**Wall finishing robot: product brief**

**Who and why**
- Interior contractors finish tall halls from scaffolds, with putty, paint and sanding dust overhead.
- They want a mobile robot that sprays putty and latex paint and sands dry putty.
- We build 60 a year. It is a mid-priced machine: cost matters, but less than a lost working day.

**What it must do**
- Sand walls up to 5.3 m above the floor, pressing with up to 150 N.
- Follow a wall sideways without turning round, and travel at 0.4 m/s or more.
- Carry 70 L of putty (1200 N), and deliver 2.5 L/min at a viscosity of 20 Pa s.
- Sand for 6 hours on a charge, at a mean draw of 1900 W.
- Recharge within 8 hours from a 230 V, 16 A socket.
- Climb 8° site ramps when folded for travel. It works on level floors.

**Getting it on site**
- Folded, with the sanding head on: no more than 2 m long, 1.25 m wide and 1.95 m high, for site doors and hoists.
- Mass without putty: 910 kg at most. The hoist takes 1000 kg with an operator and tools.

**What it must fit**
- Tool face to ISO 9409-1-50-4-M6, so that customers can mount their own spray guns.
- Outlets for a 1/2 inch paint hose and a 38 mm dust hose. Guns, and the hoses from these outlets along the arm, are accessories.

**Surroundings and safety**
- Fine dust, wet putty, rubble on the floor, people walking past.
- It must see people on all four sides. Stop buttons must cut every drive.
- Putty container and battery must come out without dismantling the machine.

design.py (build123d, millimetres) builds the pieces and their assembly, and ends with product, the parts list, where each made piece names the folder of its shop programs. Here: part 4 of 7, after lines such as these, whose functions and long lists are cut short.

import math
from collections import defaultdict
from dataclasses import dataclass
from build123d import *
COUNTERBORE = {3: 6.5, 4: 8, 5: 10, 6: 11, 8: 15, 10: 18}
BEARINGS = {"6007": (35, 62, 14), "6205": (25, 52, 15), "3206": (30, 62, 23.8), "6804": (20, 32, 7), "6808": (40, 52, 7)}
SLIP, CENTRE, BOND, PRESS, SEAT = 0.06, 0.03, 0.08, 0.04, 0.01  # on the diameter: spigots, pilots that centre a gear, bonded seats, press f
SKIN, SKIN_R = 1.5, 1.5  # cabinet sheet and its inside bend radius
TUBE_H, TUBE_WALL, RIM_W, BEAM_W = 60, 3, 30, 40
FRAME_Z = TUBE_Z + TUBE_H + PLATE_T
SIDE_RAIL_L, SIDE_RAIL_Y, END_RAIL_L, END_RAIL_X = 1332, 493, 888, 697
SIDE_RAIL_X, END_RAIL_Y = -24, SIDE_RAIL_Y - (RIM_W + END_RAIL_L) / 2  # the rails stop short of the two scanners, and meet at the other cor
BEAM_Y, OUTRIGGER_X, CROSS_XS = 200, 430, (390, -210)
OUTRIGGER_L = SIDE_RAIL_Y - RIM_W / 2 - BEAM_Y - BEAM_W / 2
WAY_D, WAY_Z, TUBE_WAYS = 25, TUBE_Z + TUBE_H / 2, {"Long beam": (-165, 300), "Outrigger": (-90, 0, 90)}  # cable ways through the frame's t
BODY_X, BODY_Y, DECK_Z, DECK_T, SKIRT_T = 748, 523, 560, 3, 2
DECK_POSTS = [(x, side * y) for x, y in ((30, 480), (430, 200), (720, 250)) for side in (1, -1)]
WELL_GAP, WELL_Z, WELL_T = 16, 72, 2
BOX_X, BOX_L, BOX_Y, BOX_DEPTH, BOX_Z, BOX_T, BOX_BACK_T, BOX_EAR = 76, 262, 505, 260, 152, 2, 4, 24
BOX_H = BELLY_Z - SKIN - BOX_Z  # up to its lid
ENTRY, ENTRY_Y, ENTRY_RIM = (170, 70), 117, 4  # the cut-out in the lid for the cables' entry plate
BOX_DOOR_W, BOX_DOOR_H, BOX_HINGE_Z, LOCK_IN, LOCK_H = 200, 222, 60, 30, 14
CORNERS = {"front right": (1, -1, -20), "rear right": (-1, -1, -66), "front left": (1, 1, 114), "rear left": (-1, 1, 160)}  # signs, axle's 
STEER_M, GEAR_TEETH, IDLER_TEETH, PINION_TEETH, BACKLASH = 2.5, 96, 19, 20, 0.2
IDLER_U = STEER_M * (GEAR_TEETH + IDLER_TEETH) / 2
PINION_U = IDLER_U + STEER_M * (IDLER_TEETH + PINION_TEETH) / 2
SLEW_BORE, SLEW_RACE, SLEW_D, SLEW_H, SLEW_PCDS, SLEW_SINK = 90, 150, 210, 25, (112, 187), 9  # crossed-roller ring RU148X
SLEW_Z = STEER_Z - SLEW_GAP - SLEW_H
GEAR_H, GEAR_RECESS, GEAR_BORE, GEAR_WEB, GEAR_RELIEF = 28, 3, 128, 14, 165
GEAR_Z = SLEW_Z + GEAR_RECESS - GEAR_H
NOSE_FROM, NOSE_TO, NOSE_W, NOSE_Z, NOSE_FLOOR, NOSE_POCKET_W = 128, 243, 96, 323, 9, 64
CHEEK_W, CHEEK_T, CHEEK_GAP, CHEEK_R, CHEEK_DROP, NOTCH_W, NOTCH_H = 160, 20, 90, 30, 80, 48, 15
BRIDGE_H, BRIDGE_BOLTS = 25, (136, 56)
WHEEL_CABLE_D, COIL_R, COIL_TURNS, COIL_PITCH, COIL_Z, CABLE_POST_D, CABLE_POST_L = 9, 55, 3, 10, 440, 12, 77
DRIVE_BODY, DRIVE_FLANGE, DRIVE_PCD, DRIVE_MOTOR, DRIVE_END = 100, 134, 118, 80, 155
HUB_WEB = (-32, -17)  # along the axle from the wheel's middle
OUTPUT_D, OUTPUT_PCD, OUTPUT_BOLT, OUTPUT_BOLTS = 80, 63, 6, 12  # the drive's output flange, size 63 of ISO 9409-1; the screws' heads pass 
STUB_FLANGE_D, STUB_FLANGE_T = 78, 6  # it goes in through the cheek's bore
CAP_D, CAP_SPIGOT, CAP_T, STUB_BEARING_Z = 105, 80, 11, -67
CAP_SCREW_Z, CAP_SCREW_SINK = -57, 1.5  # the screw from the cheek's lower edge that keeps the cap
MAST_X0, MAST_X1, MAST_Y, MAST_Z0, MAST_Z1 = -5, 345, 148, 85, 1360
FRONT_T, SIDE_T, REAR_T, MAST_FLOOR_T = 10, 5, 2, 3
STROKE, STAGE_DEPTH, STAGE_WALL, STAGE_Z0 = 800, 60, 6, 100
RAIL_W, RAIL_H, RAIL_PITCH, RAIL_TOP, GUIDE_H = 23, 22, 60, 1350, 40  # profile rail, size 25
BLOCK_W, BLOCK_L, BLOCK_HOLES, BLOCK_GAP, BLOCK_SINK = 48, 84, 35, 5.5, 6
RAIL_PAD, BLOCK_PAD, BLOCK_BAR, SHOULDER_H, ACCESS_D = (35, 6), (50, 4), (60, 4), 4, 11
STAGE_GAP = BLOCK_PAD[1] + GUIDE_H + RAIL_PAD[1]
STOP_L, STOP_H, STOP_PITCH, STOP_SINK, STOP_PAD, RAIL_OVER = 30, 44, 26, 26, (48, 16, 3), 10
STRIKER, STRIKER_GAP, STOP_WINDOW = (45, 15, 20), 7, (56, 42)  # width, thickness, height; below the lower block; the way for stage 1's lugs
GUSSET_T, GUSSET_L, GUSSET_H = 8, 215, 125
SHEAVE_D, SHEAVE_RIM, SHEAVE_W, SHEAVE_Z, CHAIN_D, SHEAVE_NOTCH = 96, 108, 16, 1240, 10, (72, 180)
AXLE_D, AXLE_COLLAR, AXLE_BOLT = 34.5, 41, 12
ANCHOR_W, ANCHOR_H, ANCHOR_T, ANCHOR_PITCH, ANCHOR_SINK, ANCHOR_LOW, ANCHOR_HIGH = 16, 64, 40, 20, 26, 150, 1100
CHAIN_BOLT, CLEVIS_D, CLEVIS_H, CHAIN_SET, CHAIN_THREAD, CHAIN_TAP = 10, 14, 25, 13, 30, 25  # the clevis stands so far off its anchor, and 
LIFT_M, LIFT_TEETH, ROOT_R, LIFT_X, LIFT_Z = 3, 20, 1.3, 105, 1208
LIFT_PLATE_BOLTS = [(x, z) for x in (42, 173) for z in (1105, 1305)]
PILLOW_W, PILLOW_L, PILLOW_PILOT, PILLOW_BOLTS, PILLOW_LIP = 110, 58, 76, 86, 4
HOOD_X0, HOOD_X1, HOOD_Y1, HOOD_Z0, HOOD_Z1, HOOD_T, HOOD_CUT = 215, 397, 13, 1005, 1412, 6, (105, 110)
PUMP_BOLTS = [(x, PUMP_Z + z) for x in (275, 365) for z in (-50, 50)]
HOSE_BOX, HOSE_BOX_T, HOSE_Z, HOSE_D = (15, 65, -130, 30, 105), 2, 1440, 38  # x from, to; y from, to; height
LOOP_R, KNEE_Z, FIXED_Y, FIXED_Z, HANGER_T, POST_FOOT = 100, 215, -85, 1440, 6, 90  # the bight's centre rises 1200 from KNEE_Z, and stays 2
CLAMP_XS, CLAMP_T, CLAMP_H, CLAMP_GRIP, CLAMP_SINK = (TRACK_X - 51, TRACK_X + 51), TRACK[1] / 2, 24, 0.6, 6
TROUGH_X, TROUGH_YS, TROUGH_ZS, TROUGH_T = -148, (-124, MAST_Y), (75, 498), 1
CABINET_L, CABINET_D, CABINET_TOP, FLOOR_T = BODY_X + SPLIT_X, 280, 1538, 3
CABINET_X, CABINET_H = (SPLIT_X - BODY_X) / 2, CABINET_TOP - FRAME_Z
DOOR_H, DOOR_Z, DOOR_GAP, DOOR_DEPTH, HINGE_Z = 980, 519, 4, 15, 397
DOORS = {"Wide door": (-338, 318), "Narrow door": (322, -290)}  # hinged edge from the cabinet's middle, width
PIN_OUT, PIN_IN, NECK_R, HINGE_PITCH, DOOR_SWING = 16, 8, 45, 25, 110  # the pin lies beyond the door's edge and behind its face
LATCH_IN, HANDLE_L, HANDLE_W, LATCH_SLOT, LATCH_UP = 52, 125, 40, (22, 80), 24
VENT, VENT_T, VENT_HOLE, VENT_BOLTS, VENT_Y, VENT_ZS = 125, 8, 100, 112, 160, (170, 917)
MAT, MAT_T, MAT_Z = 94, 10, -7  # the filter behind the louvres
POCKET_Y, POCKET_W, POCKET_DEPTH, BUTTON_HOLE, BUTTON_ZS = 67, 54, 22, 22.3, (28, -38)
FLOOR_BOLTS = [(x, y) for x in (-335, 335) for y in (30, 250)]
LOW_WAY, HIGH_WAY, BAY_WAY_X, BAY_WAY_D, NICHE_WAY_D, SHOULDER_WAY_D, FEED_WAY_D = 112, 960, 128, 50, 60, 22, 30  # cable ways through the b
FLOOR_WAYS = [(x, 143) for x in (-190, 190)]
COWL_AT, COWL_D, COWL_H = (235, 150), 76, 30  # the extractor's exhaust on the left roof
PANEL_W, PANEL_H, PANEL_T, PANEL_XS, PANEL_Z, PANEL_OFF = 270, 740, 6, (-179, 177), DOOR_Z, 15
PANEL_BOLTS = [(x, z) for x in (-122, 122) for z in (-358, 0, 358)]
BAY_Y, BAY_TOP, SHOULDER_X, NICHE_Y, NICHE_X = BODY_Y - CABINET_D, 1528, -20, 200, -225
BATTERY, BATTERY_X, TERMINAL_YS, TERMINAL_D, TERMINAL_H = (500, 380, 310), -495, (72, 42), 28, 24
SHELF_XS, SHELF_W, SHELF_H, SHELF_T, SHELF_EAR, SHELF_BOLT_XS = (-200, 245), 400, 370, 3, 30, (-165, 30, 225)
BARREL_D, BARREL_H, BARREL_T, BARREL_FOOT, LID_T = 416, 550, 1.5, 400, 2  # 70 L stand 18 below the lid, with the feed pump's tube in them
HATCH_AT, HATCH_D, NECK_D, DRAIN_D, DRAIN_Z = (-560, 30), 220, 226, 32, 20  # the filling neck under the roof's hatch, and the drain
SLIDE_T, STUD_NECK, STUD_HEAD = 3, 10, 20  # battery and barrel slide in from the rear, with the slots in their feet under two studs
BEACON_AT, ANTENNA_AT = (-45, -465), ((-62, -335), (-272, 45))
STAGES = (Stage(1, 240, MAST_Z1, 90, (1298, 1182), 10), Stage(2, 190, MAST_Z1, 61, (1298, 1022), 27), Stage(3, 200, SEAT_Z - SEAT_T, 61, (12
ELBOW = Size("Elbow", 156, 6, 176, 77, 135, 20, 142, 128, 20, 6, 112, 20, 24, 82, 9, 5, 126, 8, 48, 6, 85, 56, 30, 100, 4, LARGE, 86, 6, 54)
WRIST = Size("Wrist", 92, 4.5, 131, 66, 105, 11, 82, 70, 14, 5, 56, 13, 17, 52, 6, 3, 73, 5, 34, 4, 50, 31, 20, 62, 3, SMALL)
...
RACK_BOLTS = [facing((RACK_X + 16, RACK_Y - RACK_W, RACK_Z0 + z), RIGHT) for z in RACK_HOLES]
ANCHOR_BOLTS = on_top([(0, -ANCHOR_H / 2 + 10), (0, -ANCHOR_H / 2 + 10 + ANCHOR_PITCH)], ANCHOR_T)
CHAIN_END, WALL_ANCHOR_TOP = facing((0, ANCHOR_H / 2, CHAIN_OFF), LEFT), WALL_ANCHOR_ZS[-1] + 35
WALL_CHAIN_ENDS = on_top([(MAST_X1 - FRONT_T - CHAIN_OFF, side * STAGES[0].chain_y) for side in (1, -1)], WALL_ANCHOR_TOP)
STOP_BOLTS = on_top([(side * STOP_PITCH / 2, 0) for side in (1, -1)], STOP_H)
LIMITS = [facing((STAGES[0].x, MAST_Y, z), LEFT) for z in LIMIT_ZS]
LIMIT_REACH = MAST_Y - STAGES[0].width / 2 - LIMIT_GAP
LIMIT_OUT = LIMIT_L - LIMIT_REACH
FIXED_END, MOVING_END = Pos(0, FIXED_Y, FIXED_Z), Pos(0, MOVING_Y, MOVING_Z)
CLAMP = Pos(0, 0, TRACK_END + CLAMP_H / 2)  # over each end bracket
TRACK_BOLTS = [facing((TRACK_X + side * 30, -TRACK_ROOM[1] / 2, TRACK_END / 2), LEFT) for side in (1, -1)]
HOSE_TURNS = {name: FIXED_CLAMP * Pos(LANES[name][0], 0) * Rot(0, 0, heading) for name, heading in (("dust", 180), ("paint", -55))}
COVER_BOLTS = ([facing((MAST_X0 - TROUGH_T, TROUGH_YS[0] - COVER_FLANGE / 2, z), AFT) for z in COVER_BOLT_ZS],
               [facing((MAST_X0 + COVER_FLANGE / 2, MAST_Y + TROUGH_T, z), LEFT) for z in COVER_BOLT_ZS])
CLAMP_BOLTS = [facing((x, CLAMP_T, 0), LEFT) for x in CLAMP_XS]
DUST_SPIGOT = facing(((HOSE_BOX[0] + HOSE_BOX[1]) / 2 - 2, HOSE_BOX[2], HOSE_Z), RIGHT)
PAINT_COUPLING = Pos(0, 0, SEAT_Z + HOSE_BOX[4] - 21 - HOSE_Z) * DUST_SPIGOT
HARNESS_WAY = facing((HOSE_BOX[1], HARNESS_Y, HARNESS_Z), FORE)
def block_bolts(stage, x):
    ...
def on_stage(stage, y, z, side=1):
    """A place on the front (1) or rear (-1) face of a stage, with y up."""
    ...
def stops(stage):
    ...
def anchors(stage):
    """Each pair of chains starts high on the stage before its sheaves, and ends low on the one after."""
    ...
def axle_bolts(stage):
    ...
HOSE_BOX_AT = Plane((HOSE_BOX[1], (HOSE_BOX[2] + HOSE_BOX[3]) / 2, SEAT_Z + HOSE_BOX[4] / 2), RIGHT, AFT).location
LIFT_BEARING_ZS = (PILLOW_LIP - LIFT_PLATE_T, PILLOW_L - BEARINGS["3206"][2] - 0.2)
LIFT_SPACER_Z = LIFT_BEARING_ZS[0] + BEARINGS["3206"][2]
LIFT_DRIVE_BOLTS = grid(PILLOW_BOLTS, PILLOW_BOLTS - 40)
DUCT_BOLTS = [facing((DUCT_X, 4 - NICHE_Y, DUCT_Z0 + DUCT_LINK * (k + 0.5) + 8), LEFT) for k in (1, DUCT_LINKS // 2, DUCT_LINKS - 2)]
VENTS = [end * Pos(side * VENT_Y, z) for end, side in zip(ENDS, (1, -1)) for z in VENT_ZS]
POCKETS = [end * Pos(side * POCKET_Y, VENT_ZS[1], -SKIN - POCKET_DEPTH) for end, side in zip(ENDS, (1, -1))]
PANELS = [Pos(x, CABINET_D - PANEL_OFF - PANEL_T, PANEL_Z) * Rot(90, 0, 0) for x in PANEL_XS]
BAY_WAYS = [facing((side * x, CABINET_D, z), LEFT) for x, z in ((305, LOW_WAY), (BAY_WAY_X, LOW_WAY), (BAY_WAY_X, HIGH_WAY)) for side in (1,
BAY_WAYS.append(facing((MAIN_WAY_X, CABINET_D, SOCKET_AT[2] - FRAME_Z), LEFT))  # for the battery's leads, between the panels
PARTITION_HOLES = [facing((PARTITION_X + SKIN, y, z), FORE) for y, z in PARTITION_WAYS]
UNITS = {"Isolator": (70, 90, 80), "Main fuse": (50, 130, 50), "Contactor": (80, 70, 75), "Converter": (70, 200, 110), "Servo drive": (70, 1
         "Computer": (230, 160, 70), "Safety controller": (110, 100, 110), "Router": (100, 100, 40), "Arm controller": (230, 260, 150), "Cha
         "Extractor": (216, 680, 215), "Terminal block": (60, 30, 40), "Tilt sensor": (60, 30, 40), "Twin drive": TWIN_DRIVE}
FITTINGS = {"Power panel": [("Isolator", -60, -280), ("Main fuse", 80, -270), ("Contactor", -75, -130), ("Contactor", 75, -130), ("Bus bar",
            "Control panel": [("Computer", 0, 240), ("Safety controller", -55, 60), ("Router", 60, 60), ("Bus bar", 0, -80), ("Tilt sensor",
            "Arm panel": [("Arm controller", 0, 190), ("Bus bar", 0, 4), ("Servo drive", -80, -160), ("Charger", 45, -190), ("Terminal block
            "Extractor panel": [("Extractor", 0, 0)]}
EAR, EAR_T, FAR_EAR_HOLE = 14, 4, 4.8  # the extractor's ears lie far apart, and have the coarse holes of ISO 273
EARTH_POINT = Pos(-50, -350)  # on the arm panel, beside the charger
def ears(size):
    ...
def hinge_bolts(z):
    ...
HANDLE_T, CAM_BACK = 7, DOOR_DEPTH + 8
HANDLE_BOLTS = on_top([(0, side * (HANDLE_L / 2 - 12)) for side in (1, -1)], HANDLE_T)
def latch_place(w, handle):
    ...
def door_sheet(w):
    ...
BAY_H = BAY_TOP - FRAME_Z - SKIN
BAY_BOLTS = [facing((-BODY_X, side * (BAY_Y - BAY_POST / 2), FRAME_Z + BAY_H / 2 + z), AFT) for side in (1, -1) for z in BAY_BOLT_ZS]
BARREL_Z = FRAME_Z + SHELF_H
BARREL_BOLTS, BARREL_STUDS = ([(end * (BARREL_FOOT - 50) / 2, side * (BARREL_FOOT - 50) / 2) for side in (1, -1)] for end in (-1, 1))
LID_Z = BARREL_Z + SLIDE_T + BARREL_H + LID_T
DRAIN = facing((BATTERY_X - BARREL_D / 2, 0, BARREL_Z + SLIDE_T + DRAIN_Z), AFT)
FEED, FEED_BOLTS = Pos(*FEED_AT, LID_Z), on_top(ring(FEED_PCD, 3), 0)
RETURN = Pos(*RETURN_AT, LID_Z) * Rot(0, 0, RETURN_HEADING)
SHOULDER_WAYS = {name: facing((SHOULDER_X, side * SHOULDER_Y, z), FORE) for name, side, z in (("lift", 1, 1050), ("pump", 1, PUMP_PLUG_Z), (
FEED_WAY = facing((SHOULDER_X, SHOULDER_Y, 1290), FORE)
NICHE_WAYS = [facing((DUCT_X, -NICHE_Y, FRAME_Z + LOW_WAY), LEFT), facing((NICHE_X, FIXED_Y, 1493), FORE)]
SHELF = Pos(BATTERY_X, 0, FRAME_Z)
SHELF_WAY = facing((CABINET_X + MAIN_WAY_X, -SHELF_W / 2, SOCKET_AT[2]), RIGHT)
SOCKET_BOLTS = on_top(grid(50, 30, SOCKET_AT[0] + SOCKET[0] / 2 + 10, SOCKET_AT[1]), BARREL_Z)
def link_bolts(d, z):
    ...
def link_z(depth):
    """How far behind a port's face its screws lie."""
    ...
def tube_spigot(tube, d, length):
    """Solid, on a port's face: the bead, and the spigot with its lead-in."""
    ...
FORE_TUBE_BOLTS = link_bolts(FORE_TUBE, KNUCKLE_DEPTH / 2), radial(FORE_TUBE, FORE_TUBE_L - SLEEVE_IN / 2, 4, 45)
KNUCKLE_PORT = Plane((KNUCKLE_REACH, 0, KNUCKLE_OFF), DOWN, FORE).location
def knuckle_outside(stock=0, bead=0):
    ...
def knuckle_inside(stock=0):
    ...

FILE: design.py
def make_knuckle():
    """The forearm's elbow: from the J3 hub round the corner to the tube."""
    with BuildPart() as knuckle:
        add(knuckle_outside())
        add(KNUCKLE_PORT * tube_spigot(FORE_TUBE, FORE_SPIGOT, KNUCKLE_DEPTH))
        add(knuckle_inside(), mode=Mode.SUBTRACT)
        bolts, wall = link_bolts(ELBOW.barrel, link_z(ELBOW.spigot)), (ELBOW.barrel - ELBOW.hub) / 2 + 1
        countersunk(bolts[1:-1], 6, wall, 0.4, SHEAR_PIN)
        in_blend = deeper([bolts[0], bolts[-1]], -2)  # these two start in the neck's blend, which is drilled clear
        bored(deeper(in_blend, -14.5), KNUCKLE_RELIEF, 14)
        with Locations(*deeper(in_blend, -0.5)):
            Cone(0, KNUCKLE_RELIEF / 2, KNUCKLE_RELIEF / 2 / math.tan(math.radians(59)), align=BELOW, mode=Mode.SUBTRACT)
        countersunk(in_blend, 6, wall + 2, 2.4, SHEAR_PIN)
        tapped(within(KNUCKLE_PORT, link_bolts(FORE_SPIGOT, ROOT_H + KNUCKLE_DEPTH / 2)), 5, (FORE_SPIGOT - KNUCKLE_WAY) / 2 + 1)
    return knuckle.part


def make_fore_tube():
    with BuildPart() as tube:
        revolve(annulus(FORE_TUBE - 2 * FORE_WALL, FORE_TUBE, 0, FORE_TUBE_L), Axis.Z)
        for places, m in zip(FORE_TUBE_BOLTS, (5, 4)):
            countersunk(places, m, FORE_WALL + 1, 0.4)
    return tube.part


def make_wrist_sleeve():
    """Joins the forearm's tube, below z = 0, to the first wrist housing."""
    plug, d, top = FORE_SPIGOT, WRIST.hub - SLIP, SLEEVE_RING + WRIST.spigot - 0.5
    with BuildPart() as sleeve:
        revolve(turned((52, -SLEEVE_IN), (plug, -SLEEVE_IN), (plug, 0), (FORE_TUBE + 4, 0), (FORE_TUBE + 4, SLEEVE_RING), (d, SLEEVE_RING), (d, top), (52, top)), Axis.Z)
        tapped(radial(plug, -SLEEVE_IN / 2, 4, 45) + link_bolts(d, SLEEVE_RING + link_z(WRIST.spigot)), 4, 12)
    return sleeve.part


# ================================================================ sanding head; y up
SANDER_END = SHROUD_Z + SHROUD_T + 4 + PAD_HUB_H
FLANGE_DOWEL = Pos(0, FLANGE_PCD / 2, FLANGE_Z)
BRUSH_BOLTS = ring(BRUSH_PCD, 6, 30)
MOUNT_BOLTS = grid(MOUNT_W - 14, 50)


def make_tool_flange():
    """Its face is ISO 9409-1-50-4-M6."""
    floor = LINK_GAP + WRIST.spigot
    with BuildPart() as flange:
        revolve(turned((WRIST.hub, LINK_GAP), (FLANGE_D, LINK_GAP), (FLANGE_D, FLANGE_Z), (FLANGE_RECESS, FLANGE_Z), (FLANGE_RECESS, FLANGE_Z - 6), (20, FLANGE_Z - 6), (20, floor), (WRIST.hub, floor)), Axis.Z)
        tapped(on_top(ring(FLANGE_PCD, 4, 45), FLANGE_Z), 6, FLANGE_Z - floor)
        bored([FLANGE_DOWEL], 6, FLANGE_Z - floor, "ream")
        countersunk(link_bolts(FLANGE_D, LINK_GAP + link_z(WRIST.spigot)), 4, (FLANGE_D - WRIST.hub) / 2 + 1, 0.4)
    return flange.part


def make_float_case():
    """Force-controlled contact flange: a load cell, and a case in which its ram slides."""
    top = FLANGE_Z + FLOAT_CASE
    with BuildPart() as case:
        stub(Pos(0, 0, FLANGE_Z - 5), FLANGE_RECESS - SLIP, 5)
        stub(Pos(0, 0, FLANGE_Z), FLANGE_D - 2, 10)
        extrude(rounded(FLOAT_W, FLOAT_W, 4, plane=Plane.XY.offset(FLANGE_Z + 10)), FLOAT_CASE - 10)
        extrude(rounded(22, 64, 3, plane=Plane.XY.offset(top)), -4, mode=Mode.SUBTRACT)
        extrude(rounded(22, 72, 3, plane=Plane.XY.offset(top - 4)), -FLOAT_STROKE - 10, mode=Mode.SUBTRACT)
        counterbored(on_top(ring(FLANGE_PCD, 4, 45), top), 6, FLOAT_CASE, FLOAT_CASE - 10)
        stub(Pos(0, 0, FLANGE_Z - 5), 12, 5, Mode.SUBTRACT)  # socket
        stub(FLANGE_DOWEL * Pos(0, 0, -6), 6 - 0.02, 6)  # its dowel
    return case.part


def make_float_ram():
    top = FLANGE_Z + FLOAT_CASE
    with BuildPart() as ram:
        extrude(rounded(21.9, 71.9, 3, plane=Plane.XY.offset(top - 4)), -10)
        extrude(rounded(21.9, 63.9, 3, plane=Plane.XY.offset(top - 4)), FLOAT_STROKE + 4)
        extrude(rounded(FLOAT_W + 5, FLOAT_W + 5, 6, plane=Plane.XY.offset(MOUNT_Z)), -FLOAT_PLATE - FLOAT_STROKE - 2)  # plate and dust skirt
        extrude(rounded(FLOAT_W + 1, FLOAT_W + 1, 4, plane=Plane.XY.offset(MOUNT_Z - FLOAT_PLATE)), -FLOAT_STROKE - 2, mode=Mode.SUBTRACT)
        extrude(rounded(21.9, 63.9, 3, plane=Plane.XY.offset(top - 4)), FLOAT_STROKE + 4)
        bored(on_top(ring(FLANGE_PCD, 4, 45), MOUNT_Z), COUNTERBORE[6], FLOAT_PLATE)
        tapped(on_top(grid(FLOAT_BOLTS, FLOAT_BOLTS), MOUNT_Z), 5, FLOAT_PLATE)
        for x, y in grid(FLOAT_W + 5, 68):  # the heads of the skirt's screws
            stub(facing((x, y, MOUNT_Z - FLOAT_PLATE - FLOAT_STROKE + 3), (x, 0, 0)), 5, 1)
    return ram.part


def make_sander_mount():
    with BuildPart() as mount:
        extrude(rounded(MOUNT_W, FLOAT_W + 20, 6), MOUNT_T)
        countersunk(on_top(grid(FLOAT_BOLTS, FLOAT_BOLTS), MOUNT_T), 5, MOUNT_T)
        tapped(on_top(MOUNT_BOLTS, MOUNT_T), 5, MOUNT_T)
    return mount.part


def make_sander_drive():
    """Bevel gearbox with the servo standing on it."""
    z0, mid = MOUNT_Z + MOUNT_T, MOUNT_Z + MOUNT_T + SANDER_L / 2
    up = Plane((0, 0, mid - 4), FORE, LEFT)
    with BuildPart() as drive:
        extrude(rounded(MOUNT_W, 66, 4, plane=Plane.XY.offset(z0)), 6)
        extrude(rounded(SANDER_W, SANDER_W, 4, plane=Plane.XY.offset(z0)), SANDER_L)
        extrude(rounded(SANDER_W, SANDER_W - 10, 4, plane=up.offset(SANDER_W / 2)), 22)
        extrude(octagon(SANDER_W - 10, 8, up.offset(SANDER_W / 2)), SANDER_TOP - SANDER_W / 2 - 14)
        extrude(rounded(SANDER_W + 6, SANDER_W + 20, 4, 0, 11, up.offset(SANDER_TOP - 14)), 14)
        for k in range(SANDER_RIBS):  # cooling ribs of its driver
            extrude(rounded(SANDER_W - 4, SANDER_W - 10, 4, plane=up.offset(SANDER_W / 2 + 34 + 16 * k)), 6)
        block((-41, -5), (SANDER_TOP - 45, SANDER_TOP - 14), (z0 - 10, mid))  # plug
        block((-41, -25), (84, 107), (z0 - 16, mid))  # encoder plug
        block((-41, -25), (60, 69), (z0 - 30, mid))  # cable clip
        stub(Pos(0, 0, SHROUD_Z), SHROUD_BORE - 0.4, SHROUD_T)
        stub(Pos(0, 0, SHROUD_Z - 30), 28, 40, Mode.SUBTRACT)
        cleared(on_top(MOUNT_BOLTS, z0 + 6), 5, 6)
        tapped(on_top(grid(SANDER_BOLTS, SANDER_BOLTS), SHROUD_Z), 6, 12)
    return drive.part


def make_sander_spindle():
    seat = SANDER_END - PAD_HUB_H
    with BuildPart() as spindle:
        revolve(turned((0, SHROUD_Z - 30), (28, SHROUD_Z - 30), (28, seat), (SANDER_SHAFT - 0.02, seat), (SANDER_SHAFT - 0.02, SANDER_END - 0.5), (0, SANDER_END - 0.5)), Axis.Z)
        block((0, SANDER_SHAFT / 2 + 2.5), (0.01 - SANDER_KEY / 2, SANDER_KEY / 2 - 0.01), (seat + 2, SANDER_END - 3))
        tapped([Pos(0, 0, SANDER_END - 0.5)], 8, 20)
    return spindle.part


def make_shroud():
    r, inner = SHROUD_D / 2, SHROUD_D / 2 - SHROUD_T
    with BuildPart() as shroud:
        revolve(outline([(SHROUD_BORE / 2, 0), (r, 0), (r, SHROUD_H), (inner, SHROUD_H), (inner, SHROUD_T), (SHROUD_BORE / 2, SHROUD_T)], {1: SHROUD_R, 4: SHROUD_R - SHROUD_T}, Plane.XZ), Axis.Z)
        cleared(on_top(grid(SANDER_BOLTS, SANDER_BOLTS), SHROUD_T), 6, SHROUD_T)
        cleared(on_top(BRUSH_BOLTS, SHROUD_T), 4, SHROUD_T)
        bored([Pos(-DUST_R, 0, SHROUD_T)], HOSE_D - 5.5, SHROUD_T)
    return shroud.part


def make_brush_ring():
    inner, outer, top = PAD_D + 12, SHROUD_D - 2 * SHROUD_T - 10, SHROUD_H + BRUSH_H
    with BuildPart() as brush:
        revolve(turned((inner, SHROUD_T), (outer, SHROUD_T), (outer, SHROUD_H + 0.5), (SHROUD_D, SHROUD_H + 0.5), (SHROUD_D - 8, top), (inner + 16, top), (inner, top - 12), lead=0, radii={4: 4}), Axis.Z)
        tapped(under(BRUSH_BOLTS, SHROUD_T), 4, 12)
        bored(radial(SHROUD_D - 3, SHROUD_H + 12, 1, 245), 10, 3)  # the sunk screw that closes the ring
    return brush.part


def make_pad_hub():
    with BuildPart() as hub:
        revolve(turned((SANDER_SHAFT, 0), (40, 0), (40, PAD_HUB_H - 10), (PAD_HUB, PAD_HUB_H - 10), (PAD_HUB, PAD_HUB_H), (SANDER_SHAFT, PAD_HUB_H)), Axis.Z)
        block((0, SANDER_KEYWAY), (-SANDER_KEY / 2, SANDER_KEY / 2), (0, PAD_HUB_H), Mode.SUBTRACT)  # keyway DIN 6885
        tapped(on_top(ring(PAD_PCD, 4, 45), PAD_HUB_H), 5, 10)
    return hub.part


def make_pad_carrier():
    with BuildPart() as carrier:
        Cylinder(PAD_D / 2, CARRIER_SHEET, align=ABOVE)
        cleared([Pos(0, 0, CARRIER_SHEET)], 8, CARRIER_SHEET)
        cleared(on_top(ring(PAD_PCD, 4, 45), CARRIER_SHEET), 5, CARRIER_SHEET)
        bored(on_top(ring(2 * DUST_R, 8), CARRIER_SHEET), 20, CARRIER_SHEET)
    return carrier.part


def make_foam_pad():
    with BuildPart() as foam:
        revolve(annulus(PAD_HUB, PAD_D, 0, FOAM_T), Axis.Z)
        bored(on_top(ring(2 * DUST_R, 8), FOAM_T), 20, FOAM_T)  # suction through the mesh abrasive
    return foam.part


def make_abrasive():
    with BuildPart() as disc:
        Cylinder(PAD_D / 2, ABRASIVE_T, align=ABOVE)
    return disc.part


# ================================================================ where every copy stands, and the order in which it goes in
PLACES, BODIES = defaultdict(list), defaultdict(list, frame=[])
JOINS, JOINTS, COUPLES, DRIVES, STOPS, CABLES = [], [], [], [], [], []
LIFTS = ("lift", "lift 2", "lift 3")


def xyz(vector):
    return [round(v, 4) for v in Vector(vector)]


def toward(frame, way=UP):
    return xyz((frame * Pos(way)).position - frame.position)


class Bench:
    """A sub-assembly: places and ways are given in its own frame."""

    def __init__(self, frame=Pos(), body="frame"):
        self.frame, self.body, self.steps = frame, body, []

    def copy(self, piece, place=Pos(), body=None):
        PLACES[piece].append(self.frame * place)
        name = f"{piece}-{len(PLACES[piece])}"
        BODIES[body or self.body].append(name)
        return name

    def step(self, names, way, travel, via=()):
        """via: further moves outward, where the first one ends inside a cabinet."""
        route = {"path": [toward(self.frame, move) for move in (Vector(way) * travel, *via)]} if via else {"from": toward(self.frame, way), "travel": travel}
        self.steps.append({"put": names, **(route if self.steps else {})})
        return names

    def put(self, piece, place=Pos(), way=UP, travel=60, body=None, **joins):
        """One copy, joined as the words say: weld=[others], press=[others]."""
        name, = self.step([self.copy(piece, place, body)], way, travel)
        JOINS.extend([name, other, how] for how, others in joins.items() for other in others)
        return name

    def unit(self, parts, place, way, travel):
        """The parts of one bought unit, as (piece, body) or (piece, body, own place)."""
        return self.step([self.copy(piece, own[0] if own else place, body) for piece, body, *own in parts], way, travel)

    def bearing(self, number, place, inner, outer, way, travel, shaft=None, seat=None):
        rings = self.unit([(f"Bearing {number} inner", inner), (f"Bearing {number} outer", outer)], place, way, travel)
        JOINS.extend([name, other, "press"] for name, other in zip(rings, (shaft, seat)) if other)
        return rings

    def several(self, piece, places, travel, body=None, way=UP, via=()):
        """Copies that each come in along their own axis."""
        ways = defaultdict(list)
        for place in places:
            ways[tuple(toward(place, way))].append(self.copy(piece, place, body))
        return [name for along, names in ways.items() for name in self.step(names, along, travel, via)]

    def clinch_nuts(self, m, places, sheet):
        JOINS.extend([name, sheet, "press"] for name in self.several(f"Clinch nut M{m}", places, 5))

    def dowels(self, d, places, seat):
        names = self.several(f"Dowel {d}x{DOWEL_L}", places, DOWEL_L + 5, way=DOWN)
        JOINS.extend([name, seat, "press"] for name in names)
        return names

    def bushes(self, d, places, wall, travel=10, via=()):
        JOINS.extend([name, wall, "snap"] for name in self.several(f"Cable bush {d}", places, travel, via=via))

    def screws(self, m, length, places, body=None, via=()):
        return self.several(f"Screw M{m}x{length}", places, length + 1, body, via=via)

    def sunk(self, m, length, places, sink=0.2, body=None):
        return self.several(f"Sunk screw M{m}x{length}", deeper(places, sink), length + 1, body)

    def link(self, m, length, places, body):
        return self.several(f"Link screw M{m}x{length}", deeper(places, 0.4), length + 1, body)

    def take(self, name, other, way=UP, travel=100):
        self.steps.append({"group": name, "steps": other.steps})
        first = len(self.steps) == 1
        self.steps.append({"put": ["@" + name], **({} if first else {"from": toward(self.frame, way), "travel": travel})})


def hinge(name, on, moves, frame, way=UP, **more):
    JOINTS.append({"name": name, "type": "hinge", "on": on, "moves": moves, "at": xyz(frame.position), "axis": toward(frame, way), **more})


def slide(name, on, moves, at, way, travel):
    JOINTS.append({"name": name, "type": "slide", "on": on, "moves": moves, "at": xyz(at), "axis": xyz(way), "range": travel})


def drive(joint, by, rated, peak, speed, brake=True):
    DRIVES.append({"joint": joint, "by": by, "rated": rated, "peak": peak, "speed": speed, "brake": brake})


def frame_weldment():
    bench = Bench()
    belly = bench.put("Belly plate")
    across = Rot(0, 0, 90)
    tubes = [("Long beam", Pos(0, side * BEAM_Y, WAY_Z) * Rot(90 - 90 * side, 0, 0)) for side in (1, -1)] + [("Cross beam", Pos(x, 0, WAY_Z) * across) for x in CROSS_XS]
    tubes += [("Outrigger", Pos(x * OUTRIGGER_X, y * (BEAM_Y + (BEAM_W + OUTRIGGER_L) / 2), WAY_Z) * Rot(0, 0, 90 * x)) for x, y in grid(2, 2)]
    tubes += [("Side rail", Pos(-side * SIDE_RAIL_X, side * SIDE_RAIL_Y, WAY_Z)) for side in (1, -1)]
    tubes += [("End rail", Pos(side * END_RAIL_X, side * END_RAIL_Y, WAY_Z) * across) for side in (1, -1)]
    names = [bench.put(piece, place, weld=[belly]) for piece, place in tubes]
    top = bench.put("Top plate", weld=names)
    for place in on_top(DECK_POSTS, FRAME_Z):
        bench.put("Deck post", place, weld=[top])
    for turn in (0, 180):
        bench.put("Well half", Pos(MAST_MID, 0, WELL_Z) * Rot(0, 0, turn), DOWN, weld=[belly])
    for name, (piece, place) in zip(names, tubes):
        bench.bushes(WAY_D, [place * facing((x, BEAM_W / 2, 0), LEFT) for x in TUBE_WAYS.get(piece, ())], name, 62, [(0, 0, 100)])
    return bench


def wheel_module(name):
    module, (sx, sy, bearing) = MODULES[name], CORNERS[name]
    fork, wheel, idler, pinion = (f"{name} {part}" for part in ("fork", "wheel", "idler", "pinion"))
    steer = bearing - math.degrees(math.atan2(*toward(module, FORE)[1::-1]))
    idle = 180 + 180 / IDLER_TEETH - steer * GEAR_TEETH / IDLER_TEETH
    turned_by = Rot(0, 0, steer)
    idler_at = Pos(IDLER_U, 0) * Rot(0, 0, idle)
    pinion_at = Pos(PINION_U, 0) * Rot(0, 0, 180 + 180 / PINION_TEETH - idle * IDLER_TEETH / PINION_TEETH)

    bench = Bench(module)
    bench.put("Steering plate")
    bench.put("Slewing ring spacer", Pos(), DOWN, 20)
    slew = Bench(module, fork)
    gear = slew.put("Steering gear", turned_by * Pos(0, 0, GEAR_Z))
    slew.unit([("Slewing ring inner", "frame"), ("Slewing ring outer", fork, turned_by)], Pos(), UP, 20)
    slew.screws(8, 30, within(turned_by, on_top(ring(SLEW_PCDS[1], 6, 30), SLEW_Z + SLEW_H - SLEW_SINK)))
    bench.take(f"{name} slewing ring", slew, DOWN, 40)
    bench.screws(8, 30, under(ring(SLEW_PCDS[0], 6), SLEW_Z + SLEW_SINK))

    nose = Bench(module)
    housing = nose.put("Pinion housing")
    nose.put("Idler pin", Pos(IDLER_U, 0, NOSE_Z), UP, 80, press=[housing])
    motor = nose.unit([("Steering drive", "frame"), ("Steering shaft", pinion, pinion_at * Pos(0, 0, NOSE_Z))], Pos(PINION_U, 0, NOSE_Z), DOWN, 50)
    nose.screws(5, 16, within(Pos(PINION_U, 0), under(STEER_DRIVE_BOLTS, NOSE_Z - 8)))
    small = nose.put("Steering pinion", pinion_at * Pos(0, 0, STEER_PINION_Z), UP, 60, pinion)
    nose.put("Washer 18", pinion_at * Pos(0, 0, NOSE_Z + STEER_SHAFT_L), UP, 40, pinion)
    nose.screws(5, 12, [pinion_at * Pos(0, 0, NOSE_Z + STEER_SHAFT_L + 2)], pinion)
    pair = Bench(module, idler)
    bush = pair.put("Idler bush", idler_at * Pos(0, 0, NOSE_Z + NOSE_FLOOR + 0.2))
    between = pair.put("Idler", idler_at * Pos(0, 0, STEER_PINION_Z), DOWN, 40, press=[bush])
    nose.take(idler, pair, UP, 75)
    bench.take(f"{name} steering drive", nose, DOWN, 90)
    bench.screws(6, 75, under(NOSE_BOLTS, NOSE_Z))
    bench.put("Gear guard", Pos(), DOWN, 260)
    bench.screws(4, 12, GUARD_BOLTS)

    axle = turned_by * AXLE
    welded = Bench(module, fork)
    bridge = welded.put("Fork bridge", turned_by * Pos(0, 0, GEAR_Z))
    out, back = toward(axle), toward(axle, DOWN)
    welded.put("Motor cheek", axle * Pos(0, 0, CHEEK_GAP / 2), out, 30, weld=[bridge])
    welded.put("Cap cheek", axle * CAP_CHEEK, back, 30, weld=[bridge])
    welded.put("Cable post", turned_by * Pos(0, (CABLE_POST_D + WHEEL_CABLE_D) / 2, GEAR_Z - NOTCH_H), UP, 20, weld=[bridge])
    bench.take(fork, welded, DOWN, CABLE_POST_L + 10)
    bench.screws(10, 30, within(turned_by, under(grid(*BRIDGE_BOLTS[::-1]), GEAR_Z - BRIDGE_H + 8)), fork)
    tyred = Bench(module, wheel)
    hub = tyred.put("Wheel hub", axle)
    tyred.put("Tyre", axle, out, 80, overmould=[hub])
    bench.take(wheel, tyred, DOWN, 260)
    traction = bench.unit([("Wheel drive", fork), ("Wheel drive output", wheel)], axle, out, 100)
    bench.screws(6, 20, within(axle, on_top(ring(DRIVE_PCD, 6, 30), CHEEK_OUT + 6)), fork)
    pressed = Bench(module, wheel)  # the stub axle stands on its flange under the press
    stub_axle = pressed.put("Stub axle", axle)
    pressed.bearing("6205", axle * Pos(0, 0, STUB_BEARING_Z), wheel, fork, back, 30, stub_axle)
    bench.take(f"{name} stub axle", pressed, back, 50)
    bench.screws(OUTPUT_BOLT, 30, within(axle, under(ring(OUTPUT_PCD, OUTPUT_BOLTS), HUB_WEB[0] - STUB_FLANGE_T)), wheel)
    bench.put("Hub cap", axle, back, 30, fork)
    bench.sunk(5, 45, [axle * CAP_SCREW], CAP_SCREW_SINK, fork)

    hinge(f"{name} steer", "frame", fork, module * Pos(0, 0, SLEW_Z + SLEW_H / 2), range=[-180, 180])
    hinge(f"{name} travel", fork, wheel, module * axle)
    hinge(idler, "frame", idler, module * idler_at * Pos(0, 0, GEAR_Z + GEAR_H / 2))
    hinge(pinion, "frame", pinion, module * pinion_at * Pos(0, 0, GEAR_Z + GEAR_H / 2))
    COUPLES.append({"follows": idler, "drive": f"{name} steer", "ratio": -GEAR_TEETH / IDLER_TEETH, "between": [between, gear]})
    COUPLES.append({"follows": pinion, "drive": idler, "ratio": -IDLER_TEETH / PINION_TEETH, "between": [small, between]})
    drive(f"{name} steer", motor, 200, 400, 80, False)  # 1.27 N m x 40 x 4.8 x 0.82
    drive(f"{name} travel", traction, 85, 200, 190)  # 2.39 N m x 40 x 0.9; 0.5 m/s
    return bench


def door_hardware(bench, name, pin, w, hinge_z, shell, latch_z=LATCH_UP):
    """What is welded into the opening."""
    for z in (hinge_z, -hinge_z):
        lug, neck = bench.unit([("Hinge lug", "frame"), ("Hinge neck", name)], pin * Pos(0, 0, z), LEFT, 20)
        JOINS.append([lug, shell, "weld"])
    return neck, bench.put("Door stop", pin * Pos(PIN_OUT + w + DOOR_GAP, SKIN - PIN_IN, latch_z), LEFT, 30, weld=[shell]), shell


def hang_door(bench, name, piece, pin, w, hinge_z, hardware):
    neck, stop, shell = hardware
    handle, cam = piece in DOORS, f"{name} latch"
    latch, leaf = pin * latch_place(w, handle), Bench(bench.frame, name)
    spindle = latch * Pos(0, LATCH_UP * handle)
    sheet = leaf.put(piece, pin * door_sheet(w))
    leaf.put(f"{piece} seal", pin * door_sheet(w), RIGHT, 20, glue=[sheet])  # self-adhesive
    if handle:
        leaf.clinch_nuts(3, [latch * place * FLIP for place in deeper(HANDLE_BOLTS, HANDLE_T + SKIN)], sheet)
    else:
        grip = panel_device(leaf, "Lock barrel", latch, 22)
    bench.take(name, leaf, RIGHT, 40)
    bench.screws(3, 8, within(pin, hinge_bolts(hinge_z) + hinge_bolts(-hinge_z)), name)
    if handle:
        tongue = bench.put("Latch cam", spindle, RIGHT, 40, cam)
        bench.steps[-1]["turn"] = {"at": xyz((bench.frame * spindle).position), "axis": toward(bench.frame * spindle), "angle": -90}
        grip = bench.put("Handle", latch, RIGHT, 20, name)
        bench.screws(3, 8, within(latch, deeper(HANDLE_BOLTS, 3)), name)
    else:
        tongue, = bench.several("Lock cam", [spindle], 60, cam, DOWN, [(0, 0, BOX_H)])
        bench.put("Lock knob", spindle, RIGHT, 20, cam, press=[tongue])  # as sold, it is screwed onto a square
    hinge(name, "frame", name, bench.frame * pin, DOWN, range=[0, DOOR_SWING], after={cam: -90}, holds_by="hand")
    hinge(cam, name, cam, bench.frame * spindle, holds_by=[tongue, grip])  # as sold, it turns a quarter between its own stops and a wave washer holds it
    STOPS.extend([{"joint": name, "at": 0, "between": [sheet, stop]}, {"joint": name, "at": DOOR_SWING, "between": [neck, shell]}])

def underslung_box(side, frame):
    bench, name, pin = Bench(frame), f"{side} box door", BOX_DOOR * Pos(-PIN_OUT, PIN_IN)
    half = bench.put("Box half")
    halves = [half, bench.put("Box half", Pos(0, 2 * BOX_MID) * Rot(0, 0, 180), AFT, weld=[half])]
    front = bench.put("Box front", Pos(), RIGHT, weld=halves)
    hardware = door_hardware(bench, name, pin, BOX_DOOR_W, BOX_HINGE_Z, front, 0)
    back = bench.put("Box back", Pos(), LEFT, weld=halves)
    bench.several("Gland", BOX_GLANDS, 20)
    bench.several("Gland nut", [place * Pos(0, 0, -BOX_T) * FLIP for place in BOX_GLANDS], 15)
    for place in BOX_DRIVES:
        bench.put("Twin drive", place, UP, 230)
        bench.screws(4, 8, within(place, on_top(ears(TWIN_DRIVE), EAR_T)))
    hang_door(bench, name, "Box door", pin, BOX_DOOR_W, BOX_HINGE_Z, hardware)
    lid = bench.put("Box lid", glue=[*halves, front, back])  # polyurethane sealant
    bench.put("Entry plate", Pos(0, ENTRY_Y, BOX_H + SKIN), UP, 10, snap=[lid])
    return bench


def sheaves(bench, stage):
    along, width = lambda y, way: facing((stage.x, y, SHEAVE_Z), way), BEARINGS["6007"][2]
    row = Bench(body=bench.body)
    axle = row.put(f"Sheave axle {stage.number}", along(0, LEFT))
    for side, way in ((1, LEFT), (-1, RIGHT)):
        wheel = Bench(body=bench.body)
        middle = along(side * stage.chain_y, way)
        place = middle if stage.number == 1 else middle * FLIP  # stage 2's bosses look inward, clear of the notch's edges
        sheave = wheel.put("Sheave", place)
        wheel.put("Bearing 6007", middle * Pos(0, 0, -width / 2), toward(place), 25, press=[sheave, axle])
        wheel.put("Circlip 62", place * Pos(0, 0, width / 2), toward(place), 10, snap=[sheave])
        row.take(f"{bench.body} sheave {side}", wheel, way, stage.width / 2)
        row.put("Circlip 35", middle * Pos(0, 0, width / 2), way, stage.width / 2, snap=[axle])
    bench.take(f"{bench.body} sheaves", row, UP, 180)
    bench.screws(AXLE_BOLT, 25, axle_bolts(stage))


def chain_bolts(bench, ends, travel):
    """Each is locked by its nut once the two chains of a pair pull alike."""
    bench.several("Nut M10", ends, travel)
    bench.several("Chain bolt", deeper(ends, -CHAIN_SET), travel)


def energy_chain(bench):
    """Each end is screwed to its plate, under a clamp that takes the lines' weight. The fixed clamp holds both hoses by their elbows, between two collars."""
    ends = ((FIXED_END, "frame"), (MOVING_END, "stage 3"))
    bench.unit([(piece, body, end) for piece, (end, body) in zip(("Energy chain end", "Energy chain run"), ends)], Pos(), UP, FIXED_Z)
    for end, body in ends:
        bench.sunk(6, 12, within(end, TRACK_BOLTS), body=body)
        bench.put("Hose clamp", end * CLAMP * Rot(-90, 0, 0), LEFT, 60, body)
        for name, place in HOSE_TURNS.items() if body == "frame" else ():
            bench.put(f"{name.title()} elbow", place, LEFT, 60)
        bench.put("Hose clamp", end * CLAMP * Rot(90, 0, 0), LEFT, 60, body)
        bench.screws(5, 50, within(end * CLAMP, deeper(CLAMP_BOLTS, CLAMP_SINK)), body)
    bench.put("Chain guard", Pos(), AFT, 180)
    bench.screws(5, 8, COVER_BOLTS[0] + COVER_BOLTS[1])


def stage_guides(bench, stage):
    body, before = f"stage {stage.number}", f"stage {stage.number - 1}" if stage.number > 1 else "frame"
    raised = Pos(0, 0, RAIL_PAD[1])
    for side in (1, -1):
        foot = on_stage(stage, side * stage.rail_y, stage.rail_z) * raised
        bench.put("Short rail" if stage.number == 1 else "Long rail", foot, FORE, 30, body)
        bench.screws(6, 25, within(foot, on_top([(0, z) for z in stage.rail_holes], RAIL_H - 9)), body)
        for z in stage.block_zs:
            bench.put("Guide block", on_stage(stage, side * stage.rail_y, z) * raised, DOWN, z, before)
    slide(LIFTS[stage.number - 1], before, body, (stage.x, 0, stage.block_zs[0]), UP, [0, STROKE])


def weld_strikers(bench, stage, wall):
    """On the wall that carries this stage's blocks. Gives the lower and the upper one of a side."""
    reach = STOP_L / 2 + STOP_PAD[2] + STRIKER[1] / 2
    for stop in stops(stage):
        pair = [bench.put("Striker", stop * Pos(0, y, STAGE_GAP) * FLIP, AFT, 20, weld=[wall]) for y in (-reach, STROKE + reach)]
    return pair


def stop_lugs(bench, stage):
    """Gives the lower and the upper buffer of a side."""
    body = f"stage {stage.number}"
    for k, place in enumerate(stops(stage), 1):
        stop = Bench(place, body)
        lug = stop.put("Lift stop")
        pair = [stop.put("Stop pad", Plane((0, end * STOP_L / 2, STOP_H - STOP_PAD[1] / 2), FORE, (0, end, 0)).location, (0, end, 0), 10, glue=[lug]) for end in (-1, 1)]
        bench.take(f"{body} stop {k}", stop, FORE, 70)
        bench.screws(8, 25, within(place, deeper(STOP_BOLTS, STOP_SINK)), body)
    return pair


def end_stops(stage, buffers, strikers):
    STOPS.extend({"joint": LIFTS[stage.number - 1], "at": at, "between": list(pair)} for at, pair in zip((0, STROKE), zip(buffers, strikers)))


def stage_stack():
    stack, buffers = Bench(), {}
    for stage in reversed(STAGES):
        body = f"stage {stage.number}"
        welded = Bench(body=body)
        tube = welded.put(f"Stage {stage.number}")
        for side in (1, -1):
            welded.put("Short rail pad" if stage.number == 1 else "Long rail pad", on_stage(stage, side * stage.rail_y, stage.rail_z), FORE, 20, weld=[tube])
            for z in STAGES[stage.number].block_zs if stage.chain_y else ():
                welded.put("Block pad", on_stage(stage, side * STAGES[stage.number].rail_y, z, -1), AFT, 20, weld=[tube])
        if stage.number < 3:
            after = STAGES[stage.number]
            end_stops(after, buffers[after], weld_strikers(welded, after, tube))
        else:
            seat = welded.put("Arm seat", weld=[tube])
            welded.put("Hose hanger", Pos(), AFT, 20, weld=[seat])
            for side, y in ((1, stage.width / 2 + GUSSET_T), (-1, -stage.width / 2)):
                welded.put("Seat gusset", Plane((stage.x - STAGE_DEPTH / 2, y, stage.top), FORE, RIGHT).location, (0, side, 0), weld=[tube, seat])
        if stage.number == 1:
            welded.put("Rack carrier", Pos(), AFT, weld=[tube])
            rack = welded.put("Rack", Pos(), RIGHT)
            welded.screws(8, 25, deeper(RACK_BOLTS, 11))
        for anchor in anchors(stage):
            welded.put("Chain anchor", anchor, toward(anchor), 40)
            welded.screws(6, 20, within(anchor, deeper(ANCHOR_BOLTS, ANCHOR_SINK)))
            chain_bolts(welded, [anchor * CHAIN_END], 25)
        if stage.chain_y:
            sheaves(welded, stage)
        stack.take(body, welded, FORE, 350)
        if stage.number < 3:
            stack.screws(6, 16, block_bolts(STAGES[stage.number], stage.x - STAGE_DEPTH / 2 + STAGE_WALL), body)
        stage_guides(stack, stage)
        if stage.number > 1:
            buffers[stage] = stop_lugs(stack, stage)
    return stack, rack


def mast():
    bench = Bench()
    front = bench.put("Mast front")
    for side in (1, -1):
        bench.put("Block bar", Plane((MAST_X1 - FRONT_T, side * STAGES[0].rail_y, sum(STAGES[0].block_zs) / 2), RIGHT, AFT).location, AFT, 20, weld=[front])
    strikers = weld_strikers(bench, STAGES[0], front)
    sides = [bench.put(piece, Pos(), way, weld=[front]) for piece, way in (("Mast left side", LEFT), ("Mast right side", RIGHT))]
    JOINS.extend([nut, sides[1], "weld"] for nut in bench.several("Weld nut M10", [facing((x, SIDE_T - MAST_Y, z), LEFT) for x, z in LIFT_PLATE_BOLTS], 15))
    sheet = Bench()
    rear = sheet.put("Mast rear", weld=sides)
    sheet.clinch_nuts(5, [place * FLIP for place in deeper(COVER_BOLTS[0], TROUGH_T + REAR_T)], rear)
    bench.take("mast rear", sheet, AFT, 60)
    bench.put("Chain post", Pos(), AFT, 20, weld=[rear])
    trough = bench.put("Loop trough", Pos(), AFT, 20, weld=[rear, sides[0]])
    bench.put("Trough floor", Pos(), DOWN, 20, weld=[trough])
    bench.put("Mast floor", Pos(MAST_MID, 0, MAST_Z0 - MAST_FLOOR_T), DOWN, weld=[front, *sides])
    for wall, turn, way in zip(sides, (0, 180), (LEFT, RIGHT)):
        bench.put("Mast foot", Pos(MAST_MID, 0, FRAME_Z) * Rot(0, 0, turn) * Pos(0, MAST_Y), way, weld=[wall])
    # The casing is coated here, before anything else goes on
    bench.put("Wall anchor", Pos(), UP, 400)
    bench.sunk(6, 20, WALL_ANCHOR_BOLTS)
    chain_bolts(bench, WALL_CHAIN_ENDS, 300)
    stack, rack = stage_stack()
    bench.take("stages", stack, UP, MAST_Z1)
    bench.screws(6, 16, block_bolts(STAGES[0], MAST_X1 - BLOCK_SINK))
    end_stops(STAGES[0], stop_lugs(bench, STAGES[0]), strikers)
    bench.put("Hood", Pos(), RIGHT, 200)
    bench.sunk(6, 12, HOOD_BOLTS)
    bench.several("Limit switch", LIMITS, LIMIT_REACH + 5)
    bench.several("Panel nut M12", LIMITS, LIMIT_OUT + 5)
    energy_chain(bench)
    bench.put("Lift plate", Pos(), RIGHT)
    bench.screws(10, 25, [facing((x, LIFT_FACE + 9, z), RIGHT) for x, z in LIFT_PLATE_BOLTS])

    pillow = Bench(LIFT_AXIS)
    housing = pillow.put("Lift pillow")
    inner = pillow.bearing("3206", Pos(0, 0, LIFT_BEARING_ZS[0]), "lift pinion", "frame", UP, 80, seat=housing)
    shaft = pillow.put("Lift pinion", Pos(), DOWN, 170, "lift pinion", press=[inner[0]])
    pillow.put("Lift spacer", Pos(0, 0, LIFT_SPACER_Z), UP, 140)
    pillow.bearing("3206", Pos(0, 0, LIFT_BEARING_ZS[1]), "lift pinion", "frame", UP, 110, shaft, housing)
    pillow.put("Lift key", Pos(), FORE, 10, "lift pinion", press=[shaft])
    bench.take("lift pinion", pillow, RIGHT, 70)
    bench.screws(8, 50, within(LIFT_AXIS, on_top(grid(PILLOW_BOLTS, PILLOW_BOLTS), PILLOW_L - 24)))
    motor = bench.unit([("Lift drive", "frame"), ("Lift drive output", "lift pinion")], LIFT_AXIS, RIGHT, 85)
    bench.screws(8, 25, within(LIFT_AXIS, on_top(LIFT_DRIVE_BOLTS, PILLOW_L + 12)))
    bench.put("Pump", Pos(), RIGHT, 30)
    bench.screws(6, 12, [facing((x, -MAST_Y - HOOD_T - 6, z), RIGHT) for x, z in PUMP_BOLTS])

    hinge("lift pinion", "frame", "lift pinion", LIFT_AXIS)
    COUPLES.append({"follows": "lift pinion", "drive": "lift", "ratio": math.degrees(2 / (LIFT_M * LIFT_TEETH)), "between": [shaft, rack]})
    COUPLES.extend({"follows": follows, "drive": leads, "ratio": 1, "cable": True} for leads, follows in zip(LIFTS, LIFTS[1:]))
    drive("lift", motor, 6700, 9000, 50)  # 2.39 N m x 100 x 0.85 on a 30 mm radius; three times as fast at the top. A current limit holds its peak of 13000 down, for the pinion's first bearing
    return bench


def panel_device(bench, piece, place, thread, via=()):
    device = bench.put(piece, place, toward(place), 45)
    bench.several(f"Panel nut M{thread}", [place * Pos(0, 0, -SKIN) * FLIP], 45, via=via)
    return device


def hose_box():
    """Where the tool's hose plugs in: dust for the sander, paint for the gun. That hose is an accessory."""
    bench = Bench(body="stage 3")
    box = bench.put("Hose box", HOSE_BOX_AT)
    bench.put("Dust spigot", DUST_SPIGOT, RIGHT, 40, weld=[box])
    bench.put("Paint coupling", PAINT_COUPLING, RIGHT, 45)
    bench.several("Coupling nut", [PAINT_COUPLING * Pos(0, 0, -HOSE_BOX_T) * FLIP], 45, via=[(-60, 0, 0)])
    bench.put("Cord grip", HARNESS_WAY, FORE, 15)
    bench.put("Cord grip nut", HARNESS_WAY * Pos(0, 0, -HOSE_BOX_T) * FLIP, AFT, 60)
    return bench


def superstructure():
    """Both cabinets and the bay's front, roof and posts are welded into one body and coated; only then does any rubber go in."""
    body, hardware, floors, backs, cabinets = Bench(), {}, [], [], list(zip(("right", "left"), CABINETS))
    pins = {piece: Pos(edge - math.copysign(PIN_OUT, w), PIN_IN, DOOR_Z) * Rot(0, 180 * (w < 0), 0) for piece, (edge, w) in DOORS.items()}
    for side, frame in cabinets:
        bench = Bench(frame)
        shell = bench.put("Cabinet shell")
        bench.put("Button pocket", POCKETS[0], AFT, 10, weld=[shell])
        for piece, (_, w) in DOORS.items():
            hardware[side, piece] = door_hardware(bench, f"{side} {piece.lower()}", pins[piece], abs(w), HINGE_Z, shell)
        floor = bench.put("Cabinet floor", Pos(), DOWN, 10, weld=[shell])
        floors.append(floor)
        walls = [shell]
        if side == "left":
            walls.append(bench.put("Partition", Pos(), LEFT, CABINET_D, weld=[shell, floor]))
        backs.append(bench.put("Cabinet back", Pos(), LEFT, weld=walls))
        bench.put("Cabinet roof" if side == "right" else "Plain roof", weld=[shell, backs[-1]])
        body.take(f"{side} cabinet", bench, LEFT)
    front = body.put("Bay front", Pos(), FORE, 250, weld=backs)
    for back, turn, z in ((backs[0], Pos(), FRAME_Z), (backs[1], FLIP, FRAME_Z + BAY_H)):
        body.put("Bay post", Pos(SKIN - BODY_X, 0, z) * turn * Pos(0, -BAY_Y), AFT, 40, weld=[back])
    body.put("Bay roof", weld=[front, *backs])
    body.clinch_nuts(5, [place * Pos(0, 0, -4 - SKIN) * FLIP for place in DUCT_BOLTS], front)
    for (side, frame), back in zip(cabinets, backs):
        for name in body.several("Panel standoff", [frame * place for panel in PANELS for place in within(panel, on_top(PANEL_BOLTS, -PANEL_T - PANEL_OFF))], 20, way=DOWN):
            JOINS.append([name, back, "press"])
    body.bushes(NICHE_WAY_D, NICHE_WAYS, front)
    body.bushes(SHOULDER_WAY_D, SHOULDER_WAYS.values(), front)
    body.bushes(FEED_WAY_D, [FEED_WAY], front)
    for (side, frame), floor, back in zip(cabinets, floors, backs):
        outdoors = Vector(toward(frame, RIGHT)) * CABINET_D
        body.bushes(BAY_WAY_D, within(frame, BAY_WAYS), back, via=[(0, 0, -CABINET_H)])
        JOINS.extend([name, floor, "snap"] for name in body.several("Floor bush", within(frame, on_top(FLOOR_WAYS, FLOOR_T)), 60, via=[outdoors]))
    body.bushes(BAY_WAY_D, within(CABINETS[1], PARTITION_HOLES), walls[1], 100, [outdoors])
    return body, pins, hardware


def fit_out(main, pins, hardware):
    for (side, frame), names in zip(zip(("right", "left"), CABINETS), (("Control panel", "Power panel"), ("Arm panel", "Extractor panel"))):
        bench = Bench(frame)
        bench.steps = main.steps
        out = lambda x, z=0: [(-math.copysign(110, x), 0, z), (0, -2 * CABINET_D, 0)]  # toward the middle, then through a door opening
        for x, y in FLOOR_BOLTS:
            bench.screws(8, 12, [Pos(x, y, FLOOR_T)], via=out(x, 40))
        for k, vent in enumerate(VENTS):
            kind = "Exit filter" if k % 2 else "Filter fan"
            bench.unit([(kind, "frame"), (kind + " mat", "frame", vent * Pos(0, 0, MAT_Z))], vent, toward(vent), 50)
            bench.screws(3, 8, within(vent, under(grid(VENT_BOLTS, VENT_BOLTS), -SKIN)), via=out(vent.position.X))
        for name, panel in zip(names, PANELS):
            bench.put(name, panel, RIGHT, CABINET_D)
            bench.screws(5, 16, within(panel, on_top(PANEL_BOLTS, 0)))
            for unit, x, y in FITTINGS[name]:
                bench.put(unit, panel * Pos(x, y), RIGHT, CABINET_D)
                bench.screws(4, 10, within(panel * Pos(x, y), on_top(ears(UNITS[unit]), EAR_T)))
            if name == "Arm panel":
                bench.put("Earth lug", panel * EARTH_POINT, RIGHT, CABINET_D)
                bench.screws(5, 8, [panel * EARTH_POINT * Pos(0, 0, 2)])
        if side == "right":
            for piece, at in (("Beacon", BEACON_AT), ("Antenna", ANTENNA_AT[0])):
                panel_device(main, piece, Pos(*at, CABINET_TOP), 16, out(1, -20))
        else:
            bench.put("Exhaust cowl", Pos(*COWL_AT, CABINET_H), UP, 40)
            bench.several("Gland nut", [Pos(*COWL_AT, CABINET_H - SKIN) * FLIP], 80, via=out(1))
        for piece, z in zip(("Stop button", "Key switch" if side == "right" else "Mains inlet"), BUTTON_ZS):
            panel_device(bench, piece, POCKETS[0] * Pos(0, z, SKIN), 22, out(1))
        for piece, (_, w) in DOORS.items():
            hang_door(bench, f"{side} {piece.lower()}", piece, pins[piece], abs(w), HINGE_Z, hardware[side, piece])
    panel_device(main, "Antenna", Pos(*ANTENNA_AT[1], BAY_TOP), 16)
    main.put("Cable chain", Pos(), UP, 900)
    main.screws(5, 10, DUCT_BOLTS)


def barrel_shelf():
    bench = Bench()
    shelf = bench.put("Barrel shelf", SHELF)
    bench.clinch_nuts(6, within(SHELF, under(BARREL_BOLTS + BARREL_STUDS, SHELF_H - SHELF_T)), shelf)
    bench.put("Shelf web", SHELF, FORE, 20, weld=[shelf])
    bench.several("Stud", within(SHELF, on_top(BARREL_STUDS, SHELF_H)), 10)
    bench.put("Floor bush", SHELF_WAY, RIGHT, 10, snap=[shelf])
    bench.put("Battery socket", Pos(), DOWN, 30)
    bench.sunk(4, 12, SOCKET_BOLTS)
    return bench


def fill_bay(main):
    """Battery and barrel go in and come out through the rear wall. With the isolator off, the battery's plug is pulled, or the barrel's hoses and lead uncoupled; then the rear screws are undone."""
    main.put("Battery", Pos(BATTERY_X, 0, FRAME_Z), AFT, BATTERY[0] + 20)
    main.screws(8, 12, on_top(BATTERY_BOLTS, FRAME_Z + SLIDE_T))
    main.put("Battery plug", Pos(), AFT, 220)
    barrel, foot = Bench(), Pos(BATTERY_X, 0, BARREL_Z)
    shell = barrel.put("Barrel shell", foot * Pos(0, 0, SLIDE_T), weld=[barrel.put("Barrel bottom", foot)])
    barrel.put("Drain valve", DRAIN, AFT, 20, weld=[shell])
    top = Bench()
    lid = top.put("Barrel lid")
    top.clinch_nuts(5, [place * FLIP for place in within(FEED, deeper(FEED_BOLTS, LID_T))], lid)
    top.put("Barrel neck", Pos(*HATCH_AT, LID_Z), weld=[lid])
    top.put("Return elbow", RETURN, UP, 30, weld=[lid])
    barrel.take("barrel lid", top, UP, 20)
    JOINS.append([lid, shell, "weld"])
    barrel.put("Feed pump", FEED, UP, BARREL_H)
    barrel.screws(5, 12, within(FEED, deeper(FEED_BOLTS, -6)))
    main.take("barrel", barrel, AFT, BARREL_D + 80)
    main.screws(6, 10, within(foot, on_top(BARREL_BOLTS, SLIDE_T)))
    main.put("Bay rear", Pos(), AFT)
    main.screws(4, 6, BAY_BOLTS)
    main.put("Hatch", Pos(*HATCH_AT, BAY_TOP), rests=["Bay roof-1"])
